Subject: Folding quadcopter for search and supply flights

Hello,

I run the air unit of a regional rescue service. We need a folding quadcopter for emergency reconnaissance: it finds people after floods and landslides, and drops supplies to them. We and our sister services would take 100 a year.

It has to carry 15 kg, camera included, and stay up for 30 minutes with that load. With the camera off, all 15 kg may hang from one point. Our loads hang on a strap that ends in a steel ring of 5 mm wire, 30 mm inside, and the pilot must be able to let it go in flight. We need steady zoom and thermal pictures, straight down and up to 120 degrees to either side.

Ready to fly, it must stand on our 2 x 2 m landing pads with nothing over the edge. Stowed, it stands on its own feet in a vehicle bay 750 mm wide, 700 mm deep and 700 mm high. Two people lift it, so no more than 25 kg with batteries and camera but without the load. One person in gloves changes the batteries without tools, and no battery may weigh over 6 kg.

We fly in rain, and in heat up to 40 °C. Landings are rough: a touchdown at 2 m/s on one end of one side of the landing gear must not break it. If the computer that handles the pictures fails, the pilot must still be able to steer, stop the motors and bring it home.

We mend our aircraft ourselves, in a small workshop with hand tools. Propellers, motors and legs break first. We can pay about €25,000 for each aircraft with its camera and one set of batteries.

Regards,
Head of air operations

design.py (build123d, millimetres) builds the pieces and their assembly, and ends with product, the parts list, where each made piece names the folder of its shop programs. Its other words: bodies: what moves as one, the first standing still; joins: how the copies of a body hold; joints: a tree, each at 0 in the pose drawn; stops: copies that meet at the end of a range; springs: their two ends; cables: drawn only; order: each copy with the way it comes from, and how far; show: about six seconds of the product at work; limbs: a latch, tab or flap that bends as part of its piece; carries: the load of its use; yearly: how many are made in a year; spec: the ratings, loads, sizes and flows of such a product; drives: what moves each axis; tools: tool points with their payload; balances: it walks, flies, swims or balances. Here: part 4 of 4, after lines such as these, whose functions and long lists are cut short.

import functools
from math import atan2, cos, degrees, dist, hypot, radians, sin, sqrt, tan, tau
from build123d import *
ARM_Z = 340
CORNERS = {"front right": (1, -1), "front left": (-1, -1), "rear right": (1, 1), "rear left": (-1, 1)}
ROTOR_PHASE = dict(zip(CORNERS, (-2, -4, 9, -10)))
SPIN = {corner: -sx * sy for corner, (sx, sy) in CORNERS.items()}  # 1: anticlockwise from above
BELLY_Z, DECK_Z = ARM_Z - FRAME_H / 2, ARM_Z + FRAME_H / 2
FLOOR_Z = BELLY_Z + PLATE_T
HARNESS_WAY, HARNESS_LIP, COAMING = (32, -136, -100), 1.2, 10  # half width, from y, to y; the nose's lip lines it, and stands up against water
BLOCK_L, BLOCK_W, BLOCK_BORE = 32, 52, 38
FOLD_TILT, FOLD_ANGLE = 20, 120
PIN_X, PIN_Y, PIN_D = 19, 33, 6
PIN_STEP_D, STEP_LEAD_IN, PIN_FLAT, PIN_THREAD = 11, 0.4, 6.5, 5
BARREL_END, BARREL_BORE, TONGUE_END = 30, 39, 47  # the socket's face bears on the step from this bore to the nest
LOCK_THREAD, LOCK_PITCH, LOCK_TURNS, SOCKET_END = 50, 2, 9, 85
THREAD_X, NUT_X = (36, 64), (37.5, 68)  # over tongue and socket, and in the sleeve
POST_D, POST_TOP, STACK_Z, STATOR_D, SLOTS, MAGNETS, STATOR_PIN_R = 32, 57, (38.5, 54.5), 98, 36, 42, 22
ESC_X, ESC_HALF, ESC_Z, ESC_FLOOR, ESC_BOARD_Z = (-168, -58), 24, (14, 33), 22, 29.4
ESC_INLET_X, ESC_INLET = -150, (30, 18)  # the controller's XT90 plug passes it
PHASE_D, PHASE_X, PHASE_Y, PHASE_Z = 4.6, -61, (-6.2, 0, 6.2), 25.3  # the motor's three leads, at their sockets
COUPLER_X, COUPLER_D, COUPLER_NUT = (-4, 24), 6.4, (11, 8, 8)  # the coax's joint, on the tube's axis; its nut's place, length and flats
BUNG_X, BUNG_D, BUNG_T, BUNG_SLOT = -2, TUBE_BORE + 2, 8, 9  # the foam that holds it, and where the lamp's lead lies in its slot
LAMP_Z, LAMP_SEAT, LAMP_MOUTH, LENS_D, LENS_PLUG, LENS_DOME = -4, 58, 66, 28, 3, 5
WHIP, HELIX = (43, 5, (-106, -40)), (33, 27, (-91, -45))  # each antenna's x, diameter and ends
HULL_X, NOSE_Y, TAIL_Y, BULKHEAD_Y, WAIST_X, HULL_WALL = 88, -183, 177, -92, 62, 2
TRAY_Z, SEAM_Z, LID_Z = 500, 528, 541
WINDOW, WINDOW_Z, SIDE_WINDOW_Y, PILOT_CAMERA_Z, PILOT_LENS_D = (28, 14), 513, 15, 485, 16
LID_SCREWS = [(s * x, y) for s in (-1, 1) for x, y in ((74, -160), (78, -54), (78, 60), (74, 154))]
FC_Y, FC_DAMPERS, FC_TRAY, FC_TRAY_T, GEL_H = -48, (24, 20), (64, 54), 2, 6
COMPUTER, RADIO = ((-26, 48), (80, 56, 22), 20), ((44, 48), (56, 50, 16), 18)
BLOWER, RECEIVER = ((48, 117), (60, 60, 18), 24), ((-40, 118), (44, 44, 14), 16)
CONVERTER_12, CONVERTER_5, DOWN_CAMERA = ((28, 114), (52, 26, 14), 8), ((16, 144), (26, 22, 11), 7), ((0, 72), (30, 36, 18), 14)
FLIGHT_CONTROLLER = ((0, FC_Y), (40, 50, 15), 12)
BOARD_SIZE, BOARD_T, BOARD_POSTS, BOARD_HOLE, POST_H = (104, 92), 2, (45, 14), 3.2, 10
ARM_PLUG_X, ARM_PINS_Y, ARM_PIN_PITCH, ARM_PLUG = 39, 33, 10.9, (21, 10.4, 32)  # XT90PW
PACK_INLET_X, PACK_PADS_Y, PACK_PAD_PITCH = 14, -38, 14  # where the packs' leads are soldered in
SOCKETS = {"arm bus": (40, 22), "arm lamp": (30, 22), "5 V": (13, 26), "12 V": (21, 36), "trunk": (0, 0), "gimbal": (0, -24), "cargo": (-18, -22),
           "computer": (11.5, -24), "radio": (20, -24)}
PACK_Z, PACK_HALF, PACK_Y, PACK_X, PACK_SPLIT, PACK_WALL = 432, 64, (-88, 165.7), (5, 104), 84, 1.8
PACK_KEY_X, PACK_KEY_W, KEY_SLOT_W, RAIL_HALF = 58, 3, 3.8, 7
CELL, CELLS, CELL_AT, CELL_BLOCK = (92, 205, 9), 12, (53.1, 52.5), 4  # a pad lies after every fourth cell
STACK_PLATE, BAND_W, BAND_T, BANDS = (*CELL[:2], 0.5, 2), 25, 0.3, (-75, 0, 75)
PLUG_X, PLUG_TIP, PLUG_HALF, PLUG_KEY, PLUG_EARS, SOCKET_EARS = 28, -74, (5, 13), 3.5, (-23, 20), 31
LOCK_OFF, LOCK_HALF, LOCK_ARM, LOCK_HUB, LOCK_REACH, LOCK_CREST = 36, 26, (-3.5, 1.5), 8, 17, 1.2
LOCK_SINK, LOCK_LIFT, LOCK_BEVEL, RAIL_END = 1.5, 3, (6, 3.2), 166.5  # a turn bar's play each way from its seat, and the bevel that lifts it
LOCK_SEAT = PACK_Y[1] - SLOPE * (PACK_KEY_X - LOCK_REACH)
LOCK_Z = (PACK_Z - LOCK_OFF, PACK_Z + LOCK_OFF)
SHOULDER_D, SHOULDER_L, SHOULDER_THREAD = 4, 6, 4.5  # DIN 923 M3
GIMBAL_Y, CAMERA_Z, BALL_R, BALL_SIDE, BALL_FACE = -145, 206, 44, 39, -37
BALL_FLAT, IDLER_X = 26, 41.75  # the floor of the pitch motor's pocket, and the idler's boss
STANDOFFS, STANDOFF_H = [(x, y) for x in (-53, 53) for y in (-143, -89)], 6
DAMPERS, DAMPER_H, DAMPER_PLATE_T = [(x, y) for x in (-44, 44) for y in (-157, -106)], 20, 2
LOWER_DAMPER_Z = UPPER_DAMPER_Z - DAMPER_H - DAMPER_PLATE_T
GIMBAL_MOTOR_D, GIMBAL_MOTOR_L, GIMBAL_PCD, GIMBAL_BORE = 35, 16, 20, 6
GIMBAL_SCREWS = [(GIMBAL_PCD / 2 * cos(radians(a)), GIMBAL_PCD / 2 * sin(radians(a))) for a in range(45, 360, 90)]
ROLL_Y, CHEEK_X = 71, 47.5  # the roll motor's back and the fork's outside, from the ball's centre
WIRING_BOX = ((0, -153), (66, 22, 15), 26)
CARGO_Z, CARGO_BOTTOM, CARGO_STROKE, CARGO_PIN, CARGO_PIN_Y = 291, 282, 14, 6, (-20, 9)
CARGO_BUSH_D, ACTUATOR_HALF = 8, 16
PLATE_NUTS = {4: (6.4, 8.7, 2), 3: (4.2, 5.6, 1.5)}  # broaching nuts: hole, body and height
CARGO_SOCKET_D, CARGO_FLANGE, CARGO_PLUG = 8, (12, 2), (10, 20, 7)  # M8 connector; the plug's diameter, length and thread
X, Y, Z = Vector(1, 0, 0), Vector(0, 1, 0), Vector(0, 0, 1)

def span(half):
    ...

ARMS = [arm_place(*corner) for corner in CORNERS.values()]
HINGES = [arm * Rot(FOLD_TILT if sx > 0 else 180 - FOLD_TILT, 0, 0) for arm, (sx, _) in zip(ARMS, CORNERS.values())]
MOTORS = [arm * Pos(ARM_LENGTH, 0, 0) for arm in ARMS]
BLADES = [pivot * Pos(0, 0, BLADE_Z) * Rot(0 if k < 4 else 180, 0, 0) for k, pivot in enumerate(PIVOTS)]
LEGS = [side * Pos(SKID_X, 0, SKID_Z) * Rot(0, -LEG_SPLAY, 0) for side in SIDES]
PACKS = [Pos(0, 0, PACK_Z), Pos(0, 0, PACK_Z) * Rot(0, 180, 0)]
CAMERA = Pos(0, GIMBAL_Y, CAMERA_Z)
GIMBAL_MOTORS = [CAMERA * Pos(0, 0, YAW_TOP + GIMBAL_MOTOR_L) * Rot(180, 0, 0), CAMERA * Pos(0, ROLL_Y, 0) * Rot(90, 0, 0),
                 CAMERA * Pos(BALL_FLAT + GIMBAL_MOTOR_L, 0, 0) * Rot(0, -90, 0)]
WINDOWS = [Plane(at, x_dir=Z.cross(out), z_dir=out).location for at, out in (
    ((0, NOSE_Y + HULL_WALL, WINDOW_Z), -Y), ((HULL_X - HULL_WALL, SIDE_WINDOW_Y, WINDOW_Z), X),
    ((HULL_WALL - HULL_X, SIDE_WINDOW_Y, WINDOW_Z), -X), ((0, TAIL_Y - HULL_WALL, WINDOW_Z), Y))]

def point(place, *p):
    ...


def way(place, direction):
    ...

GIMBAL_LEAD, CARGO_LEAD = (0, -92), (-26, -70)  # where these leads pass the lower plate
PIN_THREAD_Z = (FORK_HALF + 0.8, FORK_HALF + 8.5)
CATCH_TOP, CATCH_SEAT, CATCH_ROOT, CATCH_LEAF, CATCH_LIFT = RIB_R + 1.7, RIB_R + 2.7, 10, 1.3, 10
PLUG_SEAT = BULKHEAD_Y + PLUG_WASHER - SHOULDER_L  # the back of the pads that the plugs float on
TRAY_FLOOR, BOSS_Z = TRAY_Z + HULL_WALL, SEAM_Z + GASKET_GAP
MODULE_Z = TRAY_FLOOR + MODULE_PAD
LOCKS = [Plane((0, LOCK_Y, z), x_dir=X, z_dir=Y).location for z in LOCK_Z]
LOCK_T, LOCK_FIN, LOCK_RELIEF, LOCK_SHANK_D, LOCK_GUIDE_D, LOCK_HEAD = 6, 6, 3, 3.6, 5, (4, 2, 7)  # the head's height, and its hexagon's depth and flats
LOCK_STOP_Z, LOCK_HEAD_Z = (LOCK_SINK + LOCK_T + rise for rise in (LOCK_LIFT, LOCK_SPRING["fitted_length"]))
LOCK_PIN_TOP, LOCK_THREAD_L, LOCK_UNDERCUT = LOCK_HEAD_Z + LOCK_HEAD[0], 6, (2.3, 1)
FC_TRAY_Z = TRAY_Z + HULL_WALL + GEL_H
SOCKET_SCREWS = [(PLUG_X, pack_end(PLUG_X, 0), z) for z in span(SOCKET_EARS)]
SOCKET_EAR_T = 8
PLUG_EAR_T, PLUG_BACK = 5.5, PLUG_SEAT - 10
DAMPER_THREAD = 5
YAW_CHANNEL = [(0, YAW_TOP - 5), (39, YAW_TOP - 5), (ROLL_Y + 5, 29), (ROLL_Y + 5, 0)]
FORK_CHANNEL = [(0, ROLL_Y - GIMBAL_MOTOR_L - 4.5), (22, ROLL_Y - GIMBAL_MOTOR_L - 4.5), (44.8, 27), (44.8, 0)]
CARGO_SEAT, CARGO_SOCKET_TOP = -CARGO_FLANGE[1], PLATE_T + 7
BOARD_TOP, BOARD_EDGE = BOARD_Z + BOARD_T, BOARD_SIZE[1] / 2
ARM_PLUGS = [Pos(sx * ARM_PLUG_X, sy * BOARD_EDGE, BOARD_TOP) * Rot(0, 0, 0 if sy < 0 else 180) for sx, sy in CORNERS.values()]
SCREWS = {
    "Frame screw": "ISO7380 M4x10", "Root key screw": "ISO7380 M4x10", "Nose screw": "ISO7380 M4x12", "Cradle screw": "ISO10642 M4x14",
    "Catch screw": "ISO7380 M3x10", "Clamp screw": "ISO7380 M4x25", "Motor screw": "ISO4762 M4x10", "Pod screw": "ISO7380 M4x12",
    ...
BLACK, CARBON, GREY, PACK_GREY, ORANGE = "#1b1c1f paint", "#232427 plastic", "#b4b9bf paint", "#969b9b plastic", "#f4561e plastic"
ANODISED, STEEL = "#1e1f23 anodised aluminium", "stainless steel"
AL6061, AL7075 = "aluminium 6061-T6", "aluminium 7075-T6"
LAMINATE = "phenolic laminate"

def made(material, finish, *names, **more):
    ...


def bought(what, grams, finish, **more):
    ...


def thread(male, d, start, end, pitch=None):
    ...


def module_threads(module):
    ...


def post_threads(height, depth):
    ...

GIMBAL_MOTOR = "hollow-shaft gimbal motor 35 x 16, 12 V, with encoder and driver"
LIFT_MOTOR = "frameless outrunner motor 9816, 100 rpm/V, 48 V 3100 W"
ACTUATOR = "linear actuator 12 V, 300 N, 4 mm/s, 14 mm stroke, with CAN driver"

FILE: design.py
SHOULDER_SCREW = bought("shoulder screw DIN 923 M3 x 6", 1.4, STEEL, material="stainless steel 304",
                        threads=[thread(True, 3, (0, 0, -SHOULDER_L), (0, 0, -SHOULDER_L - SHOULDER_THREAD))])
PIECES = {
    **made("FR4", CARBON, "Lower plate", "Upper plate"),  # the leg brackets' screws bear on them with 190 MPa
    **made(LAMINATE, CARBON, "Upper damper plate", "Lower damper plate", "Controller shelf"),
    **made("PA12", BLACK, "End wall", "Side wall", "Controller tray", "Controller strap", "Pack cradle", "Vent grille", "Yaw arm", "Roll fork",
           "Right camera shell", "Left camera shell", "Belly cover"),
    **made("PA12", GREY, "Nose", "Avionics tray", "Lid"),
    **made("PC-ABS V0", PACK_GREY, "Pack case", "Pack cover"),
    **made("ASA", ORANGE, "Front pod left", "Front pod right", "Rear pod left", "Rear pod right"),
    **made("PA12", "#a81820 plastic", "Sleeve catch"),
    **made(AL6061, ANODISED, "Root block", "Motor mount", "Controller lid", "Skid tee", "Hardpoint", "Pack lock"),
    **made(AL6061, "#b01824 anodised aluminium", "Frame spacer"),
    **made(AL7075, ANODISED, "Lock sleeve", threads=[thread(False, LOCK_THREAD, (NUT_X[0], 0, 0), (NUT_X[1], 0, 0))]),
    **made(AL7075, ANODISED, "Hinge socket", threads=[thread(True, LOCK_THREAD, (THREAD_X[0], 0, 0), (THREAD_X[1], 0, 0))]),
    **made(AL7075, ANODISED, "Hinge root", threads=[thread(True, LOCK_THREAD, (THREAD_X[0], 0, 0), (TONGUE_END, 0, 0))]),
    **made(AL7075, ANODISED, "Motor base", "Motor bell", "Rotor hub", "Hub strap", "Leg bracket", "Leg socket"),
    **made(AL7075, "aluminium", "Shaft spacer", "Bearing spacer"),
    **made("stainless steel 420", STEEL, "Hinge pin", threads=[thread(True, PIN_THREAD, (0, 0, PIN_THREAD_Z[0]), (0, 0, PIN_THREAD_Z[1]))]),
    **made("stainless steel 420", STEEL, "Motor shaft", "Cargo pin"),
    **made("stainless steel 303", STEEL, "Blade bush"),
    **made("stainless steel 303", STEEL, "Lock pin", threads=[thread(True, 3, (0, 0, -LOCK_UNDERCUT[1]), (0, 0, -LOCK_THREAD_L))]),
    **made("stainless spring steel 301", STEEL, "Lock spring"),
    **made("phenolic laminate", "#c9c07a plastic", "Stack plate"),
    **made("PET", "#17181b plastic", "Pack fascia"),
    **made("aluminium 5052-H32", "#6d7178 paint", "Lid mesh"),
    **made("acrylic", "clear", "Lamp lens"),
    **made("acrylic", "#0b0c10 plastic", "Sensor window"),
    **made("rubber EPDM", "#2c2d2f rubber", "Skid sleeve"),
    **made("rubber EPDM", "black rubber", "Pack grip"),
    **made("foam", "black foam", "Cell pad", "End pad", "Lid gasket", "Plug seal", "Tube bung"),
    **made("FR4", "green", "Power board", "Lamp board"),
    **{name: {"bought": size} for name, size in SCREWS.items()},
    "Stator pin": {"bought": "ISO2338 3x12"}, "Tube pin": {"bought": "ISO2338 3x4"}, "Cargo socket nut": {"bought": "ISO4035 M8x0.5"},
    "Hinge nut": {"bought": "ISO7040 M5"}, "Hinge washer": {"bought": "ISO7089 M5"},
    "Hinge spring": bought("disc springs DIN 2093 12.5 x 6.2 x 0.7, two packs of three, 4.8 free, 2000 N at 4.35", 3, STEEL, material="stainless spring steel 301"),
    "Bearing outer ring": {"bought": "BEARING 6901"}, "Bearing inner ring": {"bought": "BEARING 6901"},
    "Blade spring washer": {"bought": "DIN137 M8"},
    "Stack band": bought("glass filament tape 25 mm, two turns, 1500 N", 4, "#d9d4bd plastic", material="PET", flexible=True),
    "Vent membrane": bought("self-adhesive ePTFE vent membrane 13 x 62, IP67", 0.2, "black plastic"),
    **{name: bought(f"broaching nut M{d} for laminates", grams, STEEL, material="stainless steel 303", threads=[thread(False, d, (0, 0, -1.5), (0, 0, PLATE_NUTS[d][2]))])
       for name, d, grams in (("Hardpoint nut", 4, 1), ("Actuator nut", 3, 0.3))},
    "Cargo socket": bought("M8 panel socket, 4 poles, keyed, IP67", 5, "nickel", material="brass C360",
                           threads=[thread(True, CARGO_SOCKET_D, (0, 0, 0), (0, 0, CARGO_SOCKET_TOP), 0.5),
                                    thread(True, CARGO_SOCKET_D, (0, 0, CARGO_SEAT), (0, 0, CARGO_SEAT - CARGO_PLUG[2]), 1)]),
    "Cargo plug": bought("M8 cable plug, 4 poles, keyed, IP67", 4, "black plastic", threads=[thread(False, CARGO_SOCKET_D, (0, 0, 0), (0, 0, -CARGO_PLUG[2] - 1), 1)]),
    "Plug spring washer": bought("wave spring washer 4.3 x 8, 0.9 free, 25 N at 0.5", 0.1, STEEL, material="stainless spring steel 301"),
    "Blade nut": {"bought": "ISO7040 M5"}, "Leg nut": {"bought": "ISO7040 M6"}, "Tee nut": {"bought": "ISO10511 M4"}, "Standoff nut": {"bought": "ISO10511 M3"},
    "Stop nut": {"bought": "ISO10511 M3"},
    "Lid insert": {"bought": "INSERT M3x5"}, "Pivot insert": {"bought": "INSERT M3x5"},
    "Grommet": bought("slit cable grommet 9 x 14, groove 2.5", 0.8, "black rubber", material="rubber EPDM"),
    "Shaft washer": bought("large washer DIN 9021 M5", 1.4, STEEL, material="stainless steel 304"),
    "Blade washer": bought("PTFE thrust washer 8 x 20 x 1", 0.7, "#303030 plastic", material="PTFE"),
    "Hinge bush": bought("flanged plain bearing 6 x 8 x 7, solid bronze, run dry", 1.9, "bronze", material="phosphor bronze"),
    "Cargo bush": bought("plain bearing 6 x 8 x 8, bronze lined with PTFE", 1.4, "bronze", material="phosphor bronze"),
    "Idler bush": bought("sintered bronze bush 4 x 6 x 5.5", 0.6, "bronze", material="sintered bronze"),
    "Pivot screw": SHOULDER_SCREW, "Plug screw": SHOULDER_SCREW,
    "Leg thumb screw": bought("knurled thumb screw M6 x 40, A2-70", 16, STEEL, material="stainless steel 304", threads=[thread(True, 6, (0, 0, 0), (0, 0, -40))]),
    "Board post": bought("insulating post 6 x 10 with two brass M3 inserts", 0.9, "black plastic", material="PA6", threads=post_threads(POST_H, POST_H / 2)),
    "Gimbal standoff": bought("standoff M3 x 6, male and female", 1.3, "brass", material="brass C360",
                              threads=[thread(False, 3, (0, 0, 0), (0, 0, 5)), thread(True, 3, (0, 0, STANDOFF_H), (0, 0, STANDOFF_H + 7))]),
    "Gimbal damper": bought("hollow silicone damper ball 14 x 20, 0.5 N/mm, M3 both ends", 2.5, "black rubber", threads=post_threads(DAMPER_H, DAMPER_THREAD)),
    "Gel damper": bought("self-adhesive gel damper 12 x 12 x 6", 0.8, "#3a70c0 rubber", material="rubber"),
    "Arm tube": bought("3K carbon fibre tube 40 x 37, cut and drilled", 124, CARBON, material="carbon fibre"),
    "Leg tube": bought("3K carbon fibre tube 30 x 27, cut and drilled", 59, CARBON, material="carbon fibre"),
    "Skid tube": bought("3K carbon fibre tube 20 x 17 x 476", 64, CARBON, material="carbon fibre"),
    "Stator": bought(LIFT_MOTOR, 340, "copper"),
    "Magnet ring": bought(LIFT_MOTOR, 180, "#cfcdc8 paint"),
    "Blade CCW": bought("folding propeller blade 34 x 11, carbon nylon, anticlockwise", 88, "#666e76 plastic", material="PA6-GF30"),
    "Blade CW": bought("folding propeller blade 34 x 11, carbon nylon, clockwise", 88, "#666e76 plastic", material="PA6-GF30"),
    "Controller board": bought("sensorless motor controller 14S 80 A, CAN, potted to IP67, with gap pad and phase sockets", 60, "black plastic"),
    "Coax coupler": bought("SMA coaxial connector pair for cable, plug and jack", 4, "brass", material="brass C360"),
    "Radio antenna": bought("2.4 GHz dipole antenna 5 x 66, with 150 mm lead", 5, "black plastic"),
    "Positioning antenna": bought("multi-band helix GNSS antenna 27 x 46, with 150 mm lead", 18, "black plastic"),
    # each socket is soldered to the board, and its plug, drawn in one with it, pulls out
    "Arm power plug": bought("XT90PW socket with its plug, 45 A, 90 A briefly", 17, "yellow plastic"),
    "Pack plug": bought("keyed blind-mate battery plug 150 A with signal pins", 24, "black plastic",
                        threads=[thread(False, 3, (PLUG_X, PLUG_SEAT, z), (PLUG_X, PLUG_SEAT - PLUG_EAR_T, z)) for z in PLUG_EARS]),
    "Cell": bought("lithium polymer pouch cell 3.7 V 30 Ah 5C", 372, "aluminium"),
    "Pack board": bought("12S 150 A battery protection board with 200 A fuse, thermistor, switch, precharge, CAN and keyed socket, varnished", 100, "#16301f plastic",
                         threads=[thread(False, 3, (x, y + 2, z), (x, y + 2 + SOCKET_EAR_T, z)) for x, y, z in SOCKET_SCREWS]),
    "Converter 12 V": bought("DC converter 60 V to 12 V 5 A", 32, "aluminium", threads=module_threads(CONVERTER_12)),
    "Converter 5 V": bought("DC converter 60 V to 5 V 3 A", 12, "aluminium", threads=module_threads(CONVERTER_5)),
    "Landing camera": bought("downward USB camera with rangefinder 5 V 2 W", 24, "black plastic", threads=module_threads(DOWN_CAMERA)),
    "Flight controller": bought("flight controller with three IMUs, barometer and compass, 5 V 3 W", 48, "#d8691e paint", threads=module_threads(FLIGHT_CONTROLLER)),
    "Vision computer": bought("vision computer with heat sink, USB and two Ethernet ports, 12 V 15 W", 110, "aluminium", threads=module_threads(COMPUTER)),
    "Blower": bought("blower fan 60 x 60, 12 V 2.5 W, 3.5 l/s, 180 Pa", 36, "black plastic", threads=module_threads(BLOWER)),
    "Radio": bought("video and command radio with Ethernet and serial ports and fused fan outlet 12 V 8 W", 60, "aluminium", threads=module_threads(RADIO)),
    "Positioning receiver": bought("dual-antenna RTK receiver 5 V 1 W", 30, "black plastic", threads=module_threads(RECEIVER)),
    "Obstacle sensor": bought("infrared time-of-flight obstacle sensor 5 V 0.7 W", 7, "black plastic"),
    "Pilot camera": bought("pilot's camera 19 mm, 5 V 1 W", 9, "black plastic"),
    "Gimbal controller": bought("gimbal controller and wiring box with Ethernet port 12 V 5 W", 28, "black plastic",
                                threads=[thread(False, 3, (x, 0, 0), (x, 0, 7)) for x in span(WIRING_BOX[2])]),
    "Gimbal stator": bought(GIMBAL_MOTOR, 24, ANODISED, threads=[thread(False, 2.5, (x, y, 0), (x, y, 5)) for x, y in GIMBAL_SCREWS]),
    "Gimbal rotor": bought(GIMBAL_MOTOR, 20, "#4a1418 paint", threads=[thread(False, 2.5, (x, y, GIMBAL_MOTOR_L), (x, y, GIMBAL_MOTOR_L - 5)) for x, y in GIMBAL_SCREWS]),
    "Camera core": bought("zoom and thermal camera core with rangefinder, video over Ethernet, 12 V 4 W", 115, "#101114 plastic"),
    "Actuator case": bought(ACTUATOR, 62, "black plastic"),
    "Actuator rod": bought(ACTUATOR, 4, STEEL, threads=[thread(True, 3, (0, CARGO_PIN_Y[0], CARGO_Z), (0, CARGO_PIN_Y[0] + 5, CARGO_Z))]),
}


def some(name, first, last=None):
    return [f"{name}-{k}" for k in range(first, (last or first) + 1)]


def of(i, *names):
    """The copies that belong to arm, leg or pack i; a name may come with its count there."""
    counted = [n if isinstance(n, tuple) else (n, 1) for n in names]
    return [copy for name, count in counted for copy in some(name, i * count + 1, (i + 1) * count)]


def put(names, direction=None, travel=40, place=Pos()):
    return {"put": names, "from": way(place, direction), "travel": travel} if direction is not None else {"put": names}


def group(name, *steps):
    return {"group": name, "steps": list(steps)}


BLADE_NAMES = some("Blade CCW", 1, 2) + some("Blade CW", 1, 4) + some("Blade CCW", 3, 4)
POD_NAMES = [[f"{end} pod {side}-{k}" for side in ("left", "right")] for end in ("Front", "Rear") for k in (1, 2)]
ANTENNA_NAMES = some("Radio antenna", 1, 2) + some("Positioning antenna", 1, 2)
# 0.095 N m/A. With its leads and 15 kg of payload, the gimbal among it, the aircraft takes off at 36.25 kg: a rotor then hovers at 2580 rpm and 4.25 N m.
# At 3400 rpm it lifts 150 N (1.7 times its share) and takes 7.1 N m, or 75 of its controller's 80 A.
# The air through the bell carries off the 160 W that are lost at the rated torque.
LIFT = {"rated": 4.6, "peak": 7.2, "speed": 3400 * 6}
bodies, joins, joints, stops, limbs, drives, order = {"frame": ["Lower plate-1"]}, [], [], [], [], [], []


def folded(corner):
    """What is done to an arm before it folds."""
    return {f"{corner} lock": 360 * LOCK_TURNS, f"{corner} blade 1": 90, f"{corner} blade 2": -90, f"{corner} rotor": 18 * SPIN[corner] - ROTOR_PHASE[corner]}


for i, corner in enumerate(CORNERS):
    arm, hinge, motor, pod, antenna = ARMS[i], HINGES[i], MOTORS[i], POD_NAMES[i], ANTENNA_NAMES[i]
    root, socket, sleeve, tube, base, bell, hub = of(i, "Hinge root", "Hinge socket", "Lock sleeve", "Arm tube", "Motor base", "Motor bell", "Rotor hub")
    outer, inner, bushes, washers = (of(i, n) for n in (("Bearing outer ring", 2), ("Bearing inner ring", 2), ("Hinge bush", 2), ("Blade washer", 4)))
    bodies[f"{corner} arm"] = [socket, tube, base, *pod, antenna, *outer, *bushes, *of(
        i, "Controller tray", "Controller board", ("Controller board screw", 4), "Controller lid", ("Controller lid screw", 4), "Controller strap", ("Strap screw", 2),
        "Motor mount", ("Clamp screw", 2), ("Motor screw", 4), "Stator pin", "Stator", ("Pod screw", 2), "Lamp board", "Lamp lens", ("Tube pin", 2),
        "Coax coupler", "Tube bung")]
    bodies[f"{corner} sleeve"] = [sleeve]
    bodies[f"{corner} rotor"] = [bell, hub, *inner, *washers, *of(i, "Magnet ring", "Motor shaft", "Shaft spacer", "Bearing spacer", "Shaft washer", "Shaft screw",
                                                                  ("Hub screw", 4), ("Blade bush", 2), ("Blade spring washer", 2), "Hub strap", ("Blade bolt", 2), ("Blade nut", 2))]
    joins += [[root, *of(i, "Root block"), "glue"], [tube, socket, "glue"], [tube, *of(i, "Motor mount"), "clamp"], [base, *of(i, "Stator"), "glue"],
              [base, *of(i, "Stator pin"), "press"], [bell, *of(i, "Magnet ring"), "glue"], [bell, *of(i, "Motor shaft"), "press"],
              [*pod, "glue"], *([pod[0], piece, "glue"] for piece in (antenna, *of(i, "Lamp lens", "Lamp board"))),
              *([pin, socket, "glue"] for pin in of(i, ("Tube pin", 2))), [tube, *of(i, "Tube bung"), "press"], [*of(i, "Coax coupler", "Tube bung"), "press"],
              ["Power board-1", *of(i, "Arm power plug"), "solder"],
              *([bush, socket, "press"] for bush in bushes), *([ring, base, "press"] for ring in outer)]
    first = {} if i > 1 else {**folded(list(CORNERS)[i + 2]), f"{list(CORNERS)[i + 2]} fold": FOLD_ANGLE}  # the rear arms fold first
    # The sleeve locks an arm straight; unlocked, the hinge's friction keeps it where it is put
    joints += [
        {"name": f"{corner} fold", "type": "hinge", "on": "frame", "moves": f"{corner} arm", "at": point(hinge, PIN_X, PIN_Y, 0), "axis": way(hinge, Z),
         "range": [0, FOLD_ANGLE], "after": {**first, **folded(corner)}, "holds_by": [bushes[0], root]},
        {"name": f"{corner} lock", "type": "screw", "on": f"{corner} arm", "moves": f"{corner} sleeve", "at": point(hinge, TONGUE_END, 0, 0), "axis": way(hinge, X),
         "pitch": LOCK_PITCH, "range": [0, 360 * (THREAD_X[1] - NUT_X[0] + 1) / LOCK_PITCH], "after": {f"{corner} catch": CATCH_LIFT}, "comes_out": True, "holds_by": [*of(i, "Sleeve catch"), sleeve]},
        {"name": f"{corner} rotor", "type": "hinge", "on": f"{corner} arm", "moves": f"{corner} rotor", "at": point(motor, 0, 0, STACK_Z[0]), "axis": [0, 0, 1]}]
    stops += [{"joint": f"{corner} fold", "at": at, "between": [socket, root]} for at in (0, FOLD_ANGLE)]
    limbs.append({"name": f"{corner} catch", "of": f"Sleeve catch-{i + 1}", "box": [[CATCH_ROOT, -40, -10], [40, -20, 10]],
                  "at": point(hinge, CATCH_ROOT, CATCH_LEAF / 2 - CATCH_TOP, 0), "axis": way(hinge, -Z), "range": [0, CATCH_LIFT]})
    drives.append({"joint": f"{corner} rotor", "by": of(i, "Stator", "Magnet ring"), **LIFT})
    for k in (0, 1):
        blade, name = BLADE_NAMES[2 * i + k], f"{corner} blade {k + 1}"
        bodies[name] = [blade]
        joints.append({"name": name, "type": "hinge", "on": f"{corner} rotor", "moves": name, "at": point(BLADES[2 * i + k], 0, 0, 0), "axis": way(motor, Z),
                       "range": [-90, 90], "holds_by": [washers[2 * k + 1], blade]})
        stops += [{"joint": name, "at": at, "between": [blade, hub]} for at in (-90, 90)]
    order += [
        group(f"{corner} bell", put([bell]), put(of(i, "Motor shaft"), Z, 50, motor), put(of(i, "Magnet ring"), -Z, 45, motor), put(of(i, "Shaft spacer"), -Z, 40, motor)),
        group(f"{corner} motor", put([base]), put([outer[0], inner[0]], -Z, 15, motor), put(of(i, "Bearing spacer"), Z, 25, motor),
              put([outer[1], inner[1]], Z, 15, motor), put(of(i, "Stator pin"), Z, 30, motor),
              put(of(i, "Stator"), Z, 30, motor), put([f"@{corner} bell"], Z, 40, motor), put(of(i, "Shaft washer"), -Z, 10, motor), put(of(i, "Shaft screw"), -Z, 20, motor)),
        group(f"{corner} controller", put(of(i, "Controller tray")), put(of(i, "Controller board"), Z, 20, motor), put(of(i, ("Controller board screw", 4)), Z, 20, motor),
              put(of(i, "Controller lid"), Z, 20, motor), put(of(i, ("Controller lid screw", 4)), Z, 25, motor)),
        group(f"{corner} pod", put(pod[:1]), put([antenna, *of(i, "Lamp board")], -Y, 30, motor), put(pod[1:], -Y, 30, motor), put(of(i, "Lamp lens"), X, 15, motor)),
        group(f"{corner} coax", put(of(i, "Tube bung")), put(of(i, "Coax coupler"), X, 20, arm)),
        group(f"{corner} root", put(of(i, "Root block")), put([root], X, 40, arm)),
        group(f"{corner} arm", put([socket]), put(bushes[:1], Z, 30, hinge), put(bushes[1:], -Z, 30, hinge), put([tube], X, 70, arm),
              *(put([pin], s * Y, 10, arm) for pin, s in zip(of(i, ("Tube pin", 2)), (1, -1))),
              put([f"@{corner} root"], -X, 45, arm), put(of(i, "Hinge pin"), -Z, 55, hinge),
              *(put(of(i, name), Z, 20, hinge) for name in ("Hinge spring", "Hinge washer", "Hinge nut")), put([sleeve], X, 460, arm),
              put(of(i, "Sleeve catch"), -Y, 20, hinge), put(of(i, "Catch screw"), -Y, 20, hinge),
              put([f"@{corner} controller"], Z, 30, arm), put(of(i, "Controller strap"), -Z, 55, arm),
              *(put([screw], s * Y, 20, arm) for screw, s in zip(of(i, ("Strap screw", 2)), (1, -1))),
              put(of(i, "Motor mount"), X, 70, arm), put(of(i, ("Clamp screw", 2)), -Y, 40, arm), put([f"@{corner} motor"], Z, 30, arm), put(of(i, ("Motor screw", 4)), -Z, 70, arm),
              put([f"@{corner} coax"], X, 40, arm), put([f"@{corner} pod"], -Z, 70, arm),
              *(put([screw], s * Y, 40, arm) for screw, s in zip(of(i, ("Pod screw", 2)), (1, -1))))]

for i, leg in enumerate(LEGS):
    socket, tube, tee, skid = of(i, "Leg socket", "Leg tube", "Skid tee", "Skid tube")
    feet = of(i, ("Skid sleeve", 2))
    joins += [[tube, socket, "glue"], [tube, tee, "glue"], [skid, tee, "glue"], *([foot, skid, "press"] for foot in feet)]
    order.append(group(f"leg {i + 1}", put([tee]), put([skid], Y, 280, leg), put(feet[:1], -Y, 110, leg), put(feet[1:], Y, 110, leg), put([tube], Z, 45, leg),
                       put(of(i, ("Tee bolt", 2)), -Y, 50, leg), put(of(i, ("Tee nut", 2)), Y, 15, leg), put([socket], Z, 50, leg)))

LOCK_NAMES = [f"pack lock {k}" for k in (1, 2)]
UNLOCKED = {f"{name}.{move}": to for name in LOCK_NAMES for move, to in (("slide", LOCK_CREST + 0.1), ("turn", 90))}
for i, side in enumerate(("right", "left")):
    case, cover, board, grip, end, seal, membrane, fascia = of(i, "Pack case", "Pack cover", "Pack board", "Pack grip", "End pad", "Plug seal", "Vent membrane", "Pack fascia")
    cells, pads, plates, bands = (of(i, counted) for counted in (("Cell", CELLS), ("Cell pad", 2), ("Stack plate", 2), ("Stack band", len(BANDS))))
    layers = [plates[0], *(layer for k in range(3) for layer in (*cells[k * CELL_BLOCK:(k + 1) * CELL_BLOCK], [*pads, plates[1]][k]))]
    bodies[f"{side} pack"] = [case, board, grip, cover, end, membrane, fascia, *layers, *bands, *of(i, ("Pack screw", 4), ("Socket screw", 2))]
    # The stack's layers, the films and the grip are stuck with tape. Stack, socket and cover are set in silicone, whose beads are left out
    joins += [*([a, b, "glue"] for a, b in zip(layers, layers[1:])), *([cell, board, "solder"] for cell in cells), *([band, plate, "glue"] for band in bands for plate in plates),
              *([piece, case, "glue"] for piece in (grip, end, board, cover, *bands)), [membrane, cover, "glue"], [fascia, cover, "glue"], [seal, "Nose-1", "glue"]]
    joints.append({"name": f"{side} pack", "type": "slide", "on": "frame", "moves": f"{side} pack", "at": point(PACKS[i], PACK_KEY_X, 0, -PACK_HALF), "axis": [0, 1, 0],
                   "range": [0, 260], "after": UNLOCKED, "comes_out": True, "holds_by": ["Pack lock-1", case]})
    stops.append({"joint": f"{side} pack", "at": 0, "between": [case, "Nose-1"]})
    order += [group(f"{side} stack", put(layers[:1]), *(put([layer], Z, 15, PACKS[i]) for layer in layers[1:]), {"put": bands, "in_place": "wound"}, put([board], -Y, 20)),
              group(f"{side} cover", put([cover]), put([fascia], -X, 30, PACKS[i]), put([membrane], Y, 15)),
              group(f"{side} pack", put([case]), put([end], -Y, 20), put([f"@{side} stack"], X, 95, PACKS[i]), put(of(i, ("Socket screw", 2)), -Y, 20),
                    put([f"@{side} cover"], X, 30, PACKS[i]), put(of(i, ("Pack screw", 4)), X, 40, PACKS[i]), put([grip], -Y, 10))]

bodies |= {
    **{f"pack lock {k}": some("Pack lock", k) for k in (1, 2)},
    "cargo pin": ["Cargo pin-1", "Actuator rod-1"],
    "yaw arm": ["Yaw arm-1", "Gimbal rotor-1", "Gimbal stator-2", *some("Gimbal screw", 1, 4), *some("Gimbal screw", 13, 16)],
    "roll fork": ["Roll fork-1", "Gimbal rotor-2", "Gimbal stator-3", "Idler bush-1", *some("Gimbal screw", 5, 8), *some("Gimbal screw", 17, 20)],
    "camera": ["Right camera shell-1", "Left camera shell-1", "Camera core-1", "Gimbal rotor-3", "Pivot screw-1", "Pivot insert-3",
               *some("Shell screw", 1, 2), *some("Gimbal screw", 9, 12)]}
PLATE_NUT_NAMES = some("Hardpoint nut", 1, 4) + some("Actuator nut", 1, 2)
joins += [["Lid mesh-1", "Lid-1", "glue"], ["Nose-1", "Avionics tray-1", "glue"], ["Pilot camera-1", "Nose-1", "glue"],
          ["Idler bush-1", "Roll fork-1", "glue"], ["Camera core-1", "Right camera shell-1", "glue"], *([bush, "Hardpoint-1", "press"] for bush in some("Cargo bush", 1, 2)),
          # the knurled inserts are melted in, not pressed cold
          *([insert, "Pack cradle-1", "press"] for insert in some("Pivot insert", 1, 2)), ["Pivot insert-3", "Left camera shell-1", "press"],
          *([insert, "Nose-1" if y < BULKHEAD_Y else "Avionics tray-1", "press"] for insert, (_, y) in zip(some("Lid insert", 1, 8), LID_SCREWS)),
          *([f"Grommet-{k}", plate, "snap"] for k, plate in enumerate(("Lower plate-1", "Upper damper plate-1"), 1)),
          *([nut, "Lower plate-1", "press"] for nut in PLATE_NUT_NAMES), *(["Lid gasket-1", half, "glue"] for half in ("Nose-1", "Avionics tray-1")),
          *([*of(k, "Sensor window", "Obstacle sensor"), "glue"] for k in range(len(WINDOWS))),
          *([piece, "Nose-1", "glue"] for piece in ("Obstacle sensor-1", *some("Vent grille", 1, 2))),
          *([piece, "Avionics tray-1", "glue"] for piece in some("Obstacle sensor", 2, 4) + some("Gel damper", 1, 4)),
          *([damper, "Controller shelf-1", "glue"] for damper in some("Gel damper", 1, 4))]
BALL = point(CAMERA, 0, 0, 0)
joints += [
    {"name": "gimbal yaw", "type": "hinge", "on": "frame", "moves": "yaw arm", "at": point(GIMBAL_MOTORS[0], 0, 0, 6), "axis": [0, 0, 1], "range": [-150, 150]},
    {"name": "gimbal roll", "type": "hinge", "on": "yaw arm", "moves": "roll fork", "at": point(GIMBAL_MOTORS[1], 0, 0, 6), "axis": [0, 1, 0], "range": [-85, 85]},
    {"name": "gimbal pitch", "type": "hinge", "on": "roll fork", "moves": "camera", "at": BALL, "axis": [1, 0, 0], "range": [-90, 90]},
    {"name": "cargo release", "type": "slide", "on": "frame", "moves": "cargo pin", "at": [0, 0, CARGO_Z], "axis": [0, -1, 0], "range": [0, CARGO_STROKE]},
    *({"name": name, "type": "turn-slide", "on": "frame", "moves": name, "at": [0, LOCK_SEAT, z], "axis": [0, 1, 0], "range": {"slide": [0, LOCK_LIFT], "turn": [0, 90]},
       "after": {f"{name}.slide": LOCK_CREST + 0.1}, "holds_by": [f"Pack lock-{k}", "Pack case-1"]} for k, (name, z) in enumerate(zip(LOCK_NAMES, LOCK_Z), 1))]
stops += [{"joint": f"{name}.{move}", "at": at, "between": [f"Pack lock-{k}", other]} for k, name in enumerate(LOCK_NAMES, 1)
          for move, at, other in (("turn", 0, "Pack cradle-1"), ("turn", 90, "Pack cradle-1"), ("slide", 0, "Pack case-1"), ("slide", LOCK_LIFT, f"Lock pin-{k}"))]
springs = [{"copy": f"Lock spring-{k}", "from": [name, point(place, 0, 0, LOCK_SINK + LOCK_T)], "to": ["frame", point(place, 0, 0, LOCK_HEAD_Z)]}
           for k, (name, place) in enumerate(zip(LOCK_NAMES, LOCKS), 1)]
drives += [*({"joint": f"gimbal {axis}", "by": of(k, "Gimbal stator", "Gimbal rotor"), "rated": 0.1, "peak": 0.2, "speed": 120} for k, axis in enumerate(("yaw", "roll", "pitch"))),
           {"joint": "cargo release", "by": ["Actuator case-1", "Actuator rod-1"], "rated": 300, "peak": 300, "speed": 4}]  # 15 kg on a dry ring drags up to 190 N

order += [
    group("camera", put(["Right camera shell-1"]), put(of(2, "Gimbal stator", "Gimbal rotor"), X, 20), put(some("Gimbal screw", 9, 12), -X, 35), put(["Camera core-1"], -X, 30),
          put(["Left camera shell-1"], -X, 30), put(some("Shell screw", 1, 2), -X, 40), put(["Pivot insert-3"], -X, 10)),
    group("fork", put(["Roll fork-1"]), put(["Idler bush-1"], X, 12), put(of(1, "Gimbal stator", "Gimbal rotor"), Y, 20), put(some("Gimbal screw", 5, 8), -Y, 25),
          put(["@camera"], -Y, 70), put(some("Gimbal screw", 17, 20), X, 15), put(["Pivot screw-1"], -X, 30)),
    group("gimbal", put(["Lower damper plate-1"]), put(["Stop screw-1"], -Z, 15), put(["Stop nut-1"], Z, 10),
          put(of(0, "Gimbal stator", "Gimbal rotor"), -Z, 20), put(some("Yaw screw", 1, 4), Z, 15), put(["Gimbal controller-1"], Z, 20),
          put(some("Gimbal damper", 1, 4), Z, 20), put(some("Damper screw", 1, 6), -Z, 25), put(["Upper damper plate-1"], Z, 15), put(some("Damper screw", 7, 10), Z, 15),
          put(["Grommet-2"], Z, 10), put(["Yaw arm-1"], -Z, 20), put(some("Gimbal screw", 1, 4), -Z, 20), put(["@fork"], -Y, 30), put(some("Gimbal screw", 13, 16), Y, 20)),
    group("power board", put(["Power board-1"]), put(some("Arm power plug", 1, 4), Z, 15)),
    group("clevis", put(["Hardpoint-1"]), put(["Cargo bush-1"], Y, 15), put(["Cargo bush-2"], -Y, 15)),
    group("release", put(["Actuator case-1", "Actuator rod-1"]), put(["Cargo pin-1"], Y, 15), put(["@clevis"], Y, 30)),
    group("shelf", put(["Controller shelf-1"]), put(["Flight controller-1"], Z, 15), put(some("Shelf screw", 1, 2), -Z, 15), put(some("Gel damper", 1, 4), -Z, 10)),
    group("hull", put(["Nose-1"]), put(["Avionics tray-1"], Y, 20), put(some("Lid insert", 1, 8), Z, 15), put(some("Plug seal", 1, 2), Y, 15),
          {"put": ["Pilot camera-1"], "path": [[0, 14, 0], [0, 0, 70]]},
          *({"put": [f"Obstacle sensor-{k + 1}"], "path": [way(place, -5.5 * Z), [0, 0, 35]]} for k, place in enumerate(WINDOWS)),
          *(put([f"Sensor window-{k + 1}"], Z, 10, place) for k, place in enumerate(WINDOWS)), put(["Vent grille-1"], -X, 40), put(["Vent grille-2"], X, 40),
          put(["Vision computer-1", "Blower-1", "Radio-1", "Positioning receiver-1"], Z, 35), put(some("Tray screw", 1, 8), -Z, 20), put(["@shelf"], Z, 35),
          put(["Lid gasket-1"], Z, 10)),
    group("lid", put(["Lid-1"]), put(["Lid mesh-1"], Z, 10), put(some("Mesh screw", 1, 4), Z, 15)),
    put(["Lower plate-1"]), put(["Grommet-1"], Z, 10), put(PLATE_NUT_NAMES, Z, 10), put(["Cargo socket-1"], -Z, 20), put(["Cargo socket nut-1"], Z, 15),
    put(some("Gimbal standoff", 1, 4), -Z, 20), put(some("Standoff nut", 1, 4), Z, 15),
    put(["Landing camera-1", *some("Converter 12 V", 1, 2), *some("Converter 5 V", 1, 2)], Z, 20), put(some("Belly screw", 1, 10), -Z, 20),
    put(some("Board post", 1, 4), Z, 20), put(some("Post screw", 1, 4), -Z, 20), put(["@power board"], Z, 30), put(some("Post screw", 5, 8), Z, 20),
    put(some("Frame spacer", 1, 8) + some("Leg bracket", 1, 2), Z, 50), put(some("Frame screw", 1, 14), -Z, 20),
    *(put([f"@{corner} arm"], Z, 80) for corner in CORNERS), put(some("Frame screw", 15, 30) + some("Root key screw", 1, 4), -Z, 20),
    # while the frame is open, every lead is plugged in below, and those for the hull are laid up the harness way
    put(some("End wall", 1, 2) + some("Side wall", 1, 4), Z, 55), put(["Upper plate-1"], Z, 40), put(some("Frame screw", 31, 52) + some("Root key screw", 5, 8), Z, 20),
    put(["@release"], -Z, 30), put(some("Hardpoint screw", 1, 4) + some("Belly screw", 11, 12), -Z, 40), put(["Cargo plug-1"], -Z, 20),
    put(["Belly cover-1"], -Z, 45), put(some("Belly screw", 13, 14), -Z, 20),
    *(put([f"@leg {i + 1}"], -Z, 60, leg) for i, leg in enumerate(LEGS)),
    put(some("Leg bolt", 1, 2) + some("Leg thumb screw", 1, 2), -Y, 48), put(some("Leg nut", 1, 4), Y, 20),
    put(["Pack cradle-1"], Z, 30), put(some("Cradle screw", 1, 6), Z, 25), put(some("Pivot insert", 1, 2), Y, 10),
    put(["@hull"], Z, 150), put(some("Nose screw", 1, 2), Z, 180), put(some("Spine screw", 1, 3), Z, 45),
    # the hull has come down over those leads; through its open top the pack plugs go into the bulkhead, and the other plugs into the avionics
    {"put": some("Pack plug", 1, 2), "path": [[0, -30, 0], [0, 0, 135]]}, put(some("Plug spring washer", 1, 4), Y, 275), put(some("Plug screw", 1, 4), Y, 285),
    put(["@lid"], Z, 20), put(some("Lid screw", 1, 8), Z, 25),
    put(["@gimbal"], -Z, 30), put(some("Damper screw", 11, 14), -Z, 40),
    put(["@right pack"], Y, 270), put(["@left pack"], Y, 270), *(put(some(name, 1, 2), Y, 45) for name in ("Pack lock", "Lock spring", "Lock pin"))]
for i, motor in enumerate(MOTORS):
    washers = of(i, ("Blade washer", 4))
    layers = of(i, ("Blade bush", 2)), washers[::2], BLADE_NAMES[2 * i:2 * i + 2], washers[1::2], of(i, ("Blade spring washer", 2)), of(i, "Hub strap")
    order += [group(f"propeller {i + 1}", put(of(i, "Rotor hub")), *(put(names, Z, 30, motor) for names in layers), put(of(i, ("Blade bolt", 2)), Z, 40, motor),
                    put(of(i, ("Blade nut", 2)), -Z, 20, motor)),
              put([f"@propeller {i + 1}"], Z, 30, motor), put(of(i, ("Hub screw", 4)), Z, 40, motor)]


def cable(d, colour, *runs):
    """Each run is a body, a place, and pairs of point and heading there."""
    return {"d": d, "finish": f"{colour} rubber",
            "through": [[body, point(place, *at), way(place, Vector(heading).normalized())] for body, place, *steps in runs for at, heading in steps]}


def fixed(*steps):
    return "frame", Pos(), *steps


def from_socket(name, sx=1, sy=1):
    return (sx * SOCKETS[name][0], sy * SOCKETS[name][1], BOARD_TOP), Z


def into_socket(name, sx=1, aside=0):
    return (sx * SOCKETS[name][0] + aside, SOCKETS[name][1], BOARD_TOP), -Z


COIL_X, COIL_R, COIL_TURNS = (62, 256), 14, 3  # a loose coil in each tube pays out what the fold takes


def coil(y, z, t):
    """From the lead's own place in the tube out to the wall, round, and back."""
    r, angle = hypot(y, z) + (COIL_R - hypot(y, z)) * (1 - (2 * t - 1) ** 6), atan2(z, y) + COIL_TURNS * (tau * t - sin(tau * t) / 2)
    return Vector(COIL_X[0] + t * (COIL_X[1] - COIL_X[0]), r * cos(angle), r * sin(angle))


def through_arm(i, y, z):
    """Into the root, over the fold joint, and along the tube."""
    slack = [(tuple(coil(y, z, k / 18)), coil(y, z, k / 18 + 0.01) - coil(y, z, k / 18 - 0.01)) for k in range(2, 17)]
    return (("frame", ARMS[i], ((-BLOCK_L - 20, y, z), X), ((-10, y, z), X)),
            (f"{list(CORNERS)[i]} arm", ARMS[i], ((COIL_X[0] - 15, y, z), X), *slack, ((COIL_X[1] + 12, y, z), X)))


# Rails
#   44.4 V, 120 A (265 A briefly): each pack, through its own fuse, switch and precharge, its 150 A plug and two 8 AWG wires soldered into the power board;
#     from there an XT90 and two 10 AWG wires to each 80 A motor controller (30 A, 66 A briefly),
#     and three 10 AWG phase leads with bullet plugs to its stator (76 A peak; no brake or encoder).
#   12 V, 5 A, for the avionics: from its fused converter through a 3 A fuse and a lead of its own to the computer, which feeds the cameras (1.5 A).
#   12 V, 5 A, for all that is outside the hull: from a second converter, through a fuse each, to the lamps (0.5 A), gimbal (3 A) and cargo actuator (1.5 A).
#   12 V for radio and blower (0.9 A): from both converters through a diode each, a 1.5 A fuse and a lead of its own to the radio, whose fused outlet feeds the blower.
#   5 V, 3 A, twice: from their fused converters up the trunk to the flight controller, which feeds the obstacle sensors and the positioning receiver.
#   Radio (sticks, stop, telemetry) and positioning receiver each have a lead to the flight controller: it steers, stops and returns without the computer.
#   CAN, twice: from the flight controller down the trunk; one bus serves the motor controllers only, the other gimbal and actuator. Each pack has a lead of its own.
#   Video: zoom and thermal pictures go by Ethernet from the camera core through the gimbal controller to the computer, and on to the radio.
#     The landing camera hangs on the computer's USB, which also feeds it.
#   The gimbal's motors hold their drivers and encoders, and hang on its controller.
#   The remote's stop disarms the motor controllers over CAN; a pack's button opens its switch.
#   Power, phase and converter wires are drawn singly. Every other lead is drawn as one, with its return and bus in its jacket or braid
#   An arm's leads cross its fold in one braided sleeve, which is left out
NOSE_DROP, FC_FRONT, FC_BACK, LANE_X = -116, FC_Y - 25, FC_Y + 25, 71.5
LOOP_X, LOOP_R = 33, 12  # an antenna's slack lies in a loop between tube and lamp
cables = []
for i, (corner, (sx, sy)) in enumerate(CORNERS.items()):
    station = f"{corner} arm", MOTORS[i]
    for s, colour in ((-1, "red"), (1, "black")):  # plus is the pin at the plug's own -x
        y = -2.6 * s * sy
        cables.append(cable(4.6, colour, ("frame", ARM_PLUGS[i], ((s * ARM_PIN_PITCH / 2, 10 - ARM_PLUG[2], ARM_PLUG[1] / 2), -Y)), *through_arm(i, y, 0),
                            (*station, ((ESC_INLET_X - 17, y, 0), X), ((ESC_INLET_X + 2, y, 19), Z), ((ESC_INLET_X + 2, y, ESC_BOARD_Z - 2), Z))))
    cables.append(cable(2.4, "grey", fixed(from_socket("arm bus", sx, sy), ((sx * 40, sy * 38, BOARD_TOP + 15), sy * Y), ((sx * 40, sy * 70, BOARD_TOP + 15), sy * Y)),
                        *through_arm(i, 0, 5), (*station, ((ESC_INLET_X - 16, 0, 5), X), ((ESC_INLET_X - 3.5, 0, 17.5), Z), ((ESC_INLET_X - 3.5, 0, ESC_BOARD_Z - 2), Z))))
    cables.append(cable(2, "white", fixed(from_socket("arm lamp", sx, sy), ((sx * 31, sy * 38, BOARD_TOP + 15), sy * Y), ((sx * 35, sy * 70, BOARD_TOP + 15), sy * Y)),
                        *through_arm(i, -3, -6), (*station, ((-90, -3, -6), X), ((BUNG_X - 10, -BUNG_SLOT, 0), X), ((COUPLER_X[1] - 4, -BUNG_SLOT, 0), X),
                                                  ((LAMP_SEAT - 14, 0, LAMP_Z), X), ((LAMP_SEAT, 0, LAMP_Z), X))))
    cables += [cable(PHASE_D, colour, (*station, ((PHASE_X, y, PHASE_Z), X), ((-56, y, PHASE_Z), X), ((-42.5, y, STACK_Z[0] - 2.5), (0.22, 0, 1))))
               for y, colour in zip(PHASE_Y, ("blue", "yellow", "red"))]
    # coax: the radio feeds the front fins, the receiver the rear towers
    (x, y), (width, length, _), _ = RADIO if sy < 0 else RECEIVER
    s, z = -sy, MODULE_Z + 3.5 + 1.2 * sx  # s: the side of the hull that they run down
    start = [((x + width / 2 - 5, y - length / 2, z), -Y)] if sy < 0 else [((x - width / 2 + 4, y - length / 2, z), -Y), ((-LANE_X, 78, z), -Y)]
    source = fixed(*start, ((s * LANE_X, -10, z), -Y), ((s * LANE_X, -50, z), -Y), ((s * 44, -92, z + 2), (-s * 0.6, -1, 0)),
                   ((s * 28 + 1.5 * sx, -112, TRAY_Z - 15), -Z), ((s * 38 + 1.5 * sx, -112, PACK_Z), -Z), ((s * 28 + 1.5 * sx, -110, DECK_Z + COAMING), -Z))
    if sy < 0:
        below = fixed(((28 + 1.5 * sx, -110, ARM_Z + 8), -Z), ((28 + 11 * sx, -110, ARM_Z - 8), sx * X), ((sx * 52, -110, ARM_Z - 8), (sx, -0.4, 0)))
    else:
        below = fixed(((-28 + 1.5 * sx, -109, DECK_Z - 2), -Z), ((-28 + 1.5 * sx, -96, ARM_Z + 14), Y), ((sx * 44, 40, ARM_Z + 14), Y))
    tip = (WHIP[0], 0, (WHIP if sy < 0 else HELIX)[2][1]), -Z
    loop = [((LOOP_X + 1.6 * k, LOOP_R * sin(k * tau / 4), LAMP_Z + LOOP_R * cos(k * tau / 4)), (0.1, cos(k * tau / 4), -sin(k * tau / 4))) for k in range(1, 6)]
    cables += [cable(1.8, "black", source, below, *through_arm(i, 2, -9), (*station, ((-90, 2, -9), X), ((COUPLER_X[0] - 10, 0, 0), X), ((COUPLER_X[0], 0, 0), X))),
               cable(1.8, "black", (*station, ((COUPLER_X[1], 0, 0), X), ((LOOP_X - 1, 4, LAMP_Z + LOOP_R - 1), (0.3, 1, 0.3)), *loop, tip))]  # the antenna's own lead
BEND = 19  # of an 8 AWG lead
for sx, pack in zip((1, -1), PACKS):
    for s, colour in ((1, "red"), (-1, "black")):  # plus lies outboard on both sides
        x0, x1, y, z = sx * (PLUG_X + 3.3 * s), sx * (PACK_INLET_X + s * PACK_PAD_PITCH / 2), PLUG_BACK - BEND, BOARD_TOP + BEND
        cables.append(cable(6, colour, fixed(((x0, PLUG_BACK, PACK_Z), -Y), ((x0, y, PACK_Z - BEND), -Z), ((x1, y, z + BEND), -Z), ((x1, PLUG_BACK, z), Y),
                                             ((x1, PACK_PADS_Y - BEND, z), Y), ((x1, PACK_PADS_Y, BOARD_TOP), -Z))))
    cables += [
        cable(2, "grey", fixed((point(pack, PLUG_X, PLUG_BACK, 10), -Y), (point(pack, PLUG_X - 7, NOSE_DROP + 1, 10), -sx * X), (point(pack, PLUG_X - 14, NOSE_DROP, 10 + sx * 8), Z),
                               ((sx * 16, NOSE_DROP, TRAY_Z - 4), Z),
                               ((sx * 16, -96, FC_TRAY_Z + 7), Y), ((sx * 16, FC_FRONT, FC_TRAY_Z + 7), Y))),
        cable(2, "grey", fixed(((sx * (HULL_X - 11), SIDE_WINDOW_Y, WINDOW_Z), -sx * X), ((sx * 52, -12, WINDOW_Z + 3), -Y), ((sx * 20, FC_Y + 6, WINDOW_Z + 4), -sx * X))),
        *(cable(1.6, colour, fixed(((sx * CONVERTER_5[0][0] + x, CONVERTER_5[0][1], FLOOR_Z + CONVERTER_5[1][2]), Z), ((sx * 13 + x, 128, ARM_Z + 7), -Y),
                                   ((sx * 13 + x, 42, ARM_Z + 7), -Y), into_socket("5 V", sx, x))) for x, colour in ((-2.5, "red"), (0, "black"), (2.5, "orange"))),
        *(cable(2, colour, fixed(((sx * 21 + x, 101, FLOOR_Z + 5), -Y), ((sx * 21 + x, 51, ARM_Z + 4), -Y), into_socket("12 V", sx, x)))
          for x, colour in ((-3.5, "red"), (0, "black"), (3.5, "yellow")))]  # each converter's feed, return and output


def from_gimbal(x):
    """From the gimbal controller up through both grommets."""
    y, z = GIMBAL_LEAD[1], LOWER_DAMPER_Z + 13
    return ((x, WIRING_BOX[0][1] + 11, z), Y), ((x, y - 10, z), Y), ((x, y, z + 10), Z), ((x, y, FLOOR_Z + 3), Z)


def to_tray(y, lane):
    """Up the harness way and the nose, and past the flight controller on the side of the lane."""
    s = 1 if lane > 0 else -1
    return (((s * PACK_INLET_X, y, DECK_Z + 2), Z), ((s * 7, y, PACK_Z - 25), Z), ((s * 7, y, TRAY_Z - 25), Z), ((lane - s * 22, -93, TRAY_FLOOR + 7), (s, 0.7, 0)),
            ((lane, -72, TRAY_FLOOR + 7), Y), ((lane, FC_BACK, TRAY_FLOOR + 7), Y))


def port(module, x, end, heading):
    """On a module's front (-1) or rear face."""
    (_, y), (_, length, _), _ = module
    return (x, y + end * length / 2, MODULE_Z + 4), heading


def up_from(name, aside, y):
    """Forward over the power board, between a pack's two leads."""
    x, z = PACK_INLET_X + aside, BOARD_TOP + 18
    return from_socket(name), ((x, -40, z), -Y), ((x, y + 14, z), -Y)


def down_lane(z):
    """Past the computer, under the lid's baffle, and into the flight controller's side."""
    return ((3 - LANE_X, 78, z), -Y), ((3 - LANE_X, 18, z), -Y), ((-55, z - TRAY_FLOOR - 22, FC_TRAY_Z + 6), (0.6, -1, 0)), ((-20, z - TRAY_FLOOR - 38, FC_TRAY_Z + 6), X)


cables += [
    cable(3, "blue", fixed(*from_gimbal(-2.2), ((-8, -103, FLOOR_Z + 19), (-1, -1.5, 1)), *to_tray(-113, -49), port(COMPUTER, -49, -1, Y))),  # Ethernet: zoom and thermal video
    cable(3, "grey", fixed(((0, 66, FLOOR_Z + DOWN_CAMERA[1][2]), Z), ((-8, 44, ARM_Z + 18), (-0.4, -1, 0)), ((-PACK_INLET_X, -25, ARM_Z + 18), -Y),
                           ((-PACK_INLET_X, -95, ARM_Z + 15), -Y), *to_tray(-106, -44), port(COMPUTER, -44, -1, Y))),  # USB: landing camera
    cable(2.4, "red", fixed(*up_from("computer", -1.4, -106), *to_tray(-106, 44), port(COMPUTER, 8, -1, Y))),  # the computer's power
    cable(2.4, "red", fixed(*up_from("radio", 1.4, -113), *to_tray(-113, 49), port(RADIO, 49, -1, Y))),  # the radio's power
    cable(5, "black", fixed(from_socket("trunk"), ((0, -22, ARM_Z + 12), -Y), ((0, -97, ARM_Z + 12), -Y), ((0, NOSE_DROP, DECK_Z + 7), Z), ((0, NOSE_DROP, TRAY_Z - 4), Z),
                            ((0, -95, FC_TRAY_Z + 9), Y), ((0, FC_FRONT, FC_TRAY_Z + 9), Y))),  # trunk
    cable(3, "black", fixed(((-12, FC_BACK, FC_TRAY_Z + 9), Y), port(COMPUTER, -12, -1, Y))),  # flight controller to computer
    cable(2, "grey", fixed(((12, FC_BACK, FC_TRAY_Z + 11), Y), ((24, 2, FC_TRAY_Z + 7), (0.4, 1, -0.3)), port(RADIO, 28, -1, Y))),  # flight controller to radio: command and stop
    cable(3, "grey", fixed(port(RECEIVER, -52, -1, -Y), *down_lane(TRAY_FLOOR + 7))),  # receiver to flight controller: 5 V and CAN
    cable(3, "blue", fixed(port(COMPUTER, 4, 1, Y), ((13.5, 84.5, MODULE_Z + 4), X), port(RADIO, 23, 1, -Y))),  # computer to radio: video
    cable(2, "red", fixed(port(RADIO, 60, 1, Y), port(BLOWER, 60, -1, Y))),  # radio to blower: it runs on when the computer fails
    cable(2, "grey", fixed(((8, NOSE_Y + 11, WINDOW_Z), Y), ((8, FC_FRONT, FC_TRAY_Z + 13), Y))),  # front sensor
    cable(2, "grey", fixed(((-8, TAIL_Y - 11, WINDOW_Z), -Y), ((-45, 150, TRAY_FLOOR + 4), -X), ((3 - LANE_X, 130, TRAY_FLOOR + 2), -Y), *down_lane(TRAY_FLOOR + 2))),  # rear sensor
    cable(2, "grey", fixed(((-5, NOSE_Y + 23, PILOT_CAMERA_Z), Y), ((-38, -100, WINDOW_Z), Y), ((-38, -60, WINDOW_Z - 3), Y), port(COMPUTER, -38, -1, Y))),  # pilot's camera
    cable(3, "grey", fixed(((*CARGO_LEAD, BELLY_Z + CARGO_SEAT - CARGO_PLUG[1]), -Z), ((CARGO_LEAD[0] - 2, -60, CARGO_Z - 5), Y), ((-ACTUATOR_HALF, -44, CARGO_Z - 3), X))),  # cargo actuator
    cable(3, "grey", fixed(((*CARGO_LEAD, BELLY_Z + CARGO_SOCKET_TOP), Z), ((CARGO_LEAD[0], -52, BOARD_TOP + 14), Y), ((CARGO_LEAD[0], -34, BOARD_TOP + 14), Y),
                           into_socket("cargo"))),  # its socket
    cable(3.2, "black", fixed(*from_gimbal(2.2), ((2.2, GIMBAL_LEAD[1], BOARD_TOP), Z), ((1, -78, ARM_Z + 4), Y), ((0, -38, ARM_Z + 4), Y), into_socket("gimbal"))),  # gimbal's power and bus
    cable(1.2, "grey", fixed(((0, GIMBAL_Y - 5.7, LOWER_DAMPER_Z + 10), -Z), ((0, GIMBAL_Y - 5.7, LOWER_DAMPER_Z), -Z)))]  # yaw motor


def down_yaw_arm(x):
    (_, top), _, (back, knee), _ = YAW_CHANNEL
    return (fixed(((x, GIMBAL_Y, LOWER_DAMPER_Z + 10), -Z), ((x, GIMBAL_Y, LOWER_DAMPER_Z), -Z)),
            ("yaw arm", CAMERA, ((x, 0, top + 5), -Z), ((x, 5, top), Y), ((x, 36, top), Y), ((x, 41.3, top - 1.9), (0, 37, -30)), ((x, back - 2.3, knee + 1.9), (0, 37, -30)),
             ((x, back, knee - 3), -Z)))


def round_fork(z):
    (_, back), (bend, _), (side, knee), _ = FORK_CHANNEL
    return (("yaw arm", CAMERA, ((z, ROLL_Y + 5, z + 5), -Z), ((z, ROLL_Y, z), -Y)),
            ("roll fork", CAMERA, ((z, back + 4.5, z), -Y), ((z + 4.5, back, z), X), ((bend - 3, back, z), X), ((bend + 2.1, back - 2.1, z), (1, -1, 0)),
             ((side - 2.1, knee + 2.1, z), (1, -1, 0)), ((side, knee - 3, z), -Y)))


cables += [
    cable(1.2, "grey", *down_yaw_arm(1.3), ("yaw arm", CAMERA, ((1.3, ROLL_Y + 5, 10.5), -Z), ((1.3, ROLL_Y, 5.5), -Y))),  # roll motor
    cable(1.2, "grey", *down_yaw_arm(-1.3), *round_fork(-1), ("roll fork", CAMERA, ((44.8, 12, -1), -Y), ((42, 6, -1), (-1, -1, 0)))),  # pitch motor
    cable(1.2, "black", *down_yaw_arm(0), *round_fork(0.8), ("roll fork", CAMERA, ((44.8, 4.5, 0.8), -Y), ((40.3, 0, 0.8), -X)),
          ("camera", CAMERA, ((BALL_FLAT, 0, 0.8), -X), ((13, 0, 0.8), -X)))]  # camera: power and Ethernet in micro-coax


def flying(turns, **payload):
    rotors = {f"{corner} rotor": hand * 360 * turns for corner, hand in SPIN.items()}
    return {"move": {**rotors, **{name.replace("_", " "): to for name, to in payload.items()}}, "seconds": 1.5, "steady": True}


product = {
    "name": "Emergency reconnaissance quadcopter",
    "yearly": 100,
    "pieces": PIECES,
    "bodies": bodies,
    "joins": joins,
    "joints": joints,
    "stops": stops,
    "limbs": limbs,
    "springs": springs,
    "drives": drives,
    "tools": [{"on": "Hardpoint-1", "at": [0, 0, CARGO_Z], "payload_kg": 15}, {"on": "Camera core-1", "at": point(CAMERA, 0, BALL_FACE, 0), "payload_kg": 0}],
    "balances": True,
    "cables": cables,
    "order": order,
    "carries": [{"on": ["Cargo pin-1"], "newtons": 150}],
    "show": [flying(2, gimbal_yaw=-80, gimbal_pitch=30), flying(5, gimbal_yaw=80, gimbal_pitch=45, gimbal_roll=20, cargo_release=CARGO_STROKE / 3),
             flying(8, gimbal_yaw=0, gimbal_pitch=90, gimbal_roll=-20, cargo_release=2 * CARGO_STROKE / 3), flying(11, gimbal_pitch=0, gimbal_roll=0, cargo_release=CARGO_STROKE)],
    # The watts are the hover at 36.25 kg, with controllers and avionics. Cruising at 10 m/s takes 4500 W, so half an hour leaves 15 % of the 2664 Wh.
    "spec": {"grams": 19050, "volts": 44.4, "watts": 5300, "run_hours": 0.5, "loads": [{"on": "Rotor hub-1", "newtons": 150, "way": [0, 0, 1]}]},
}
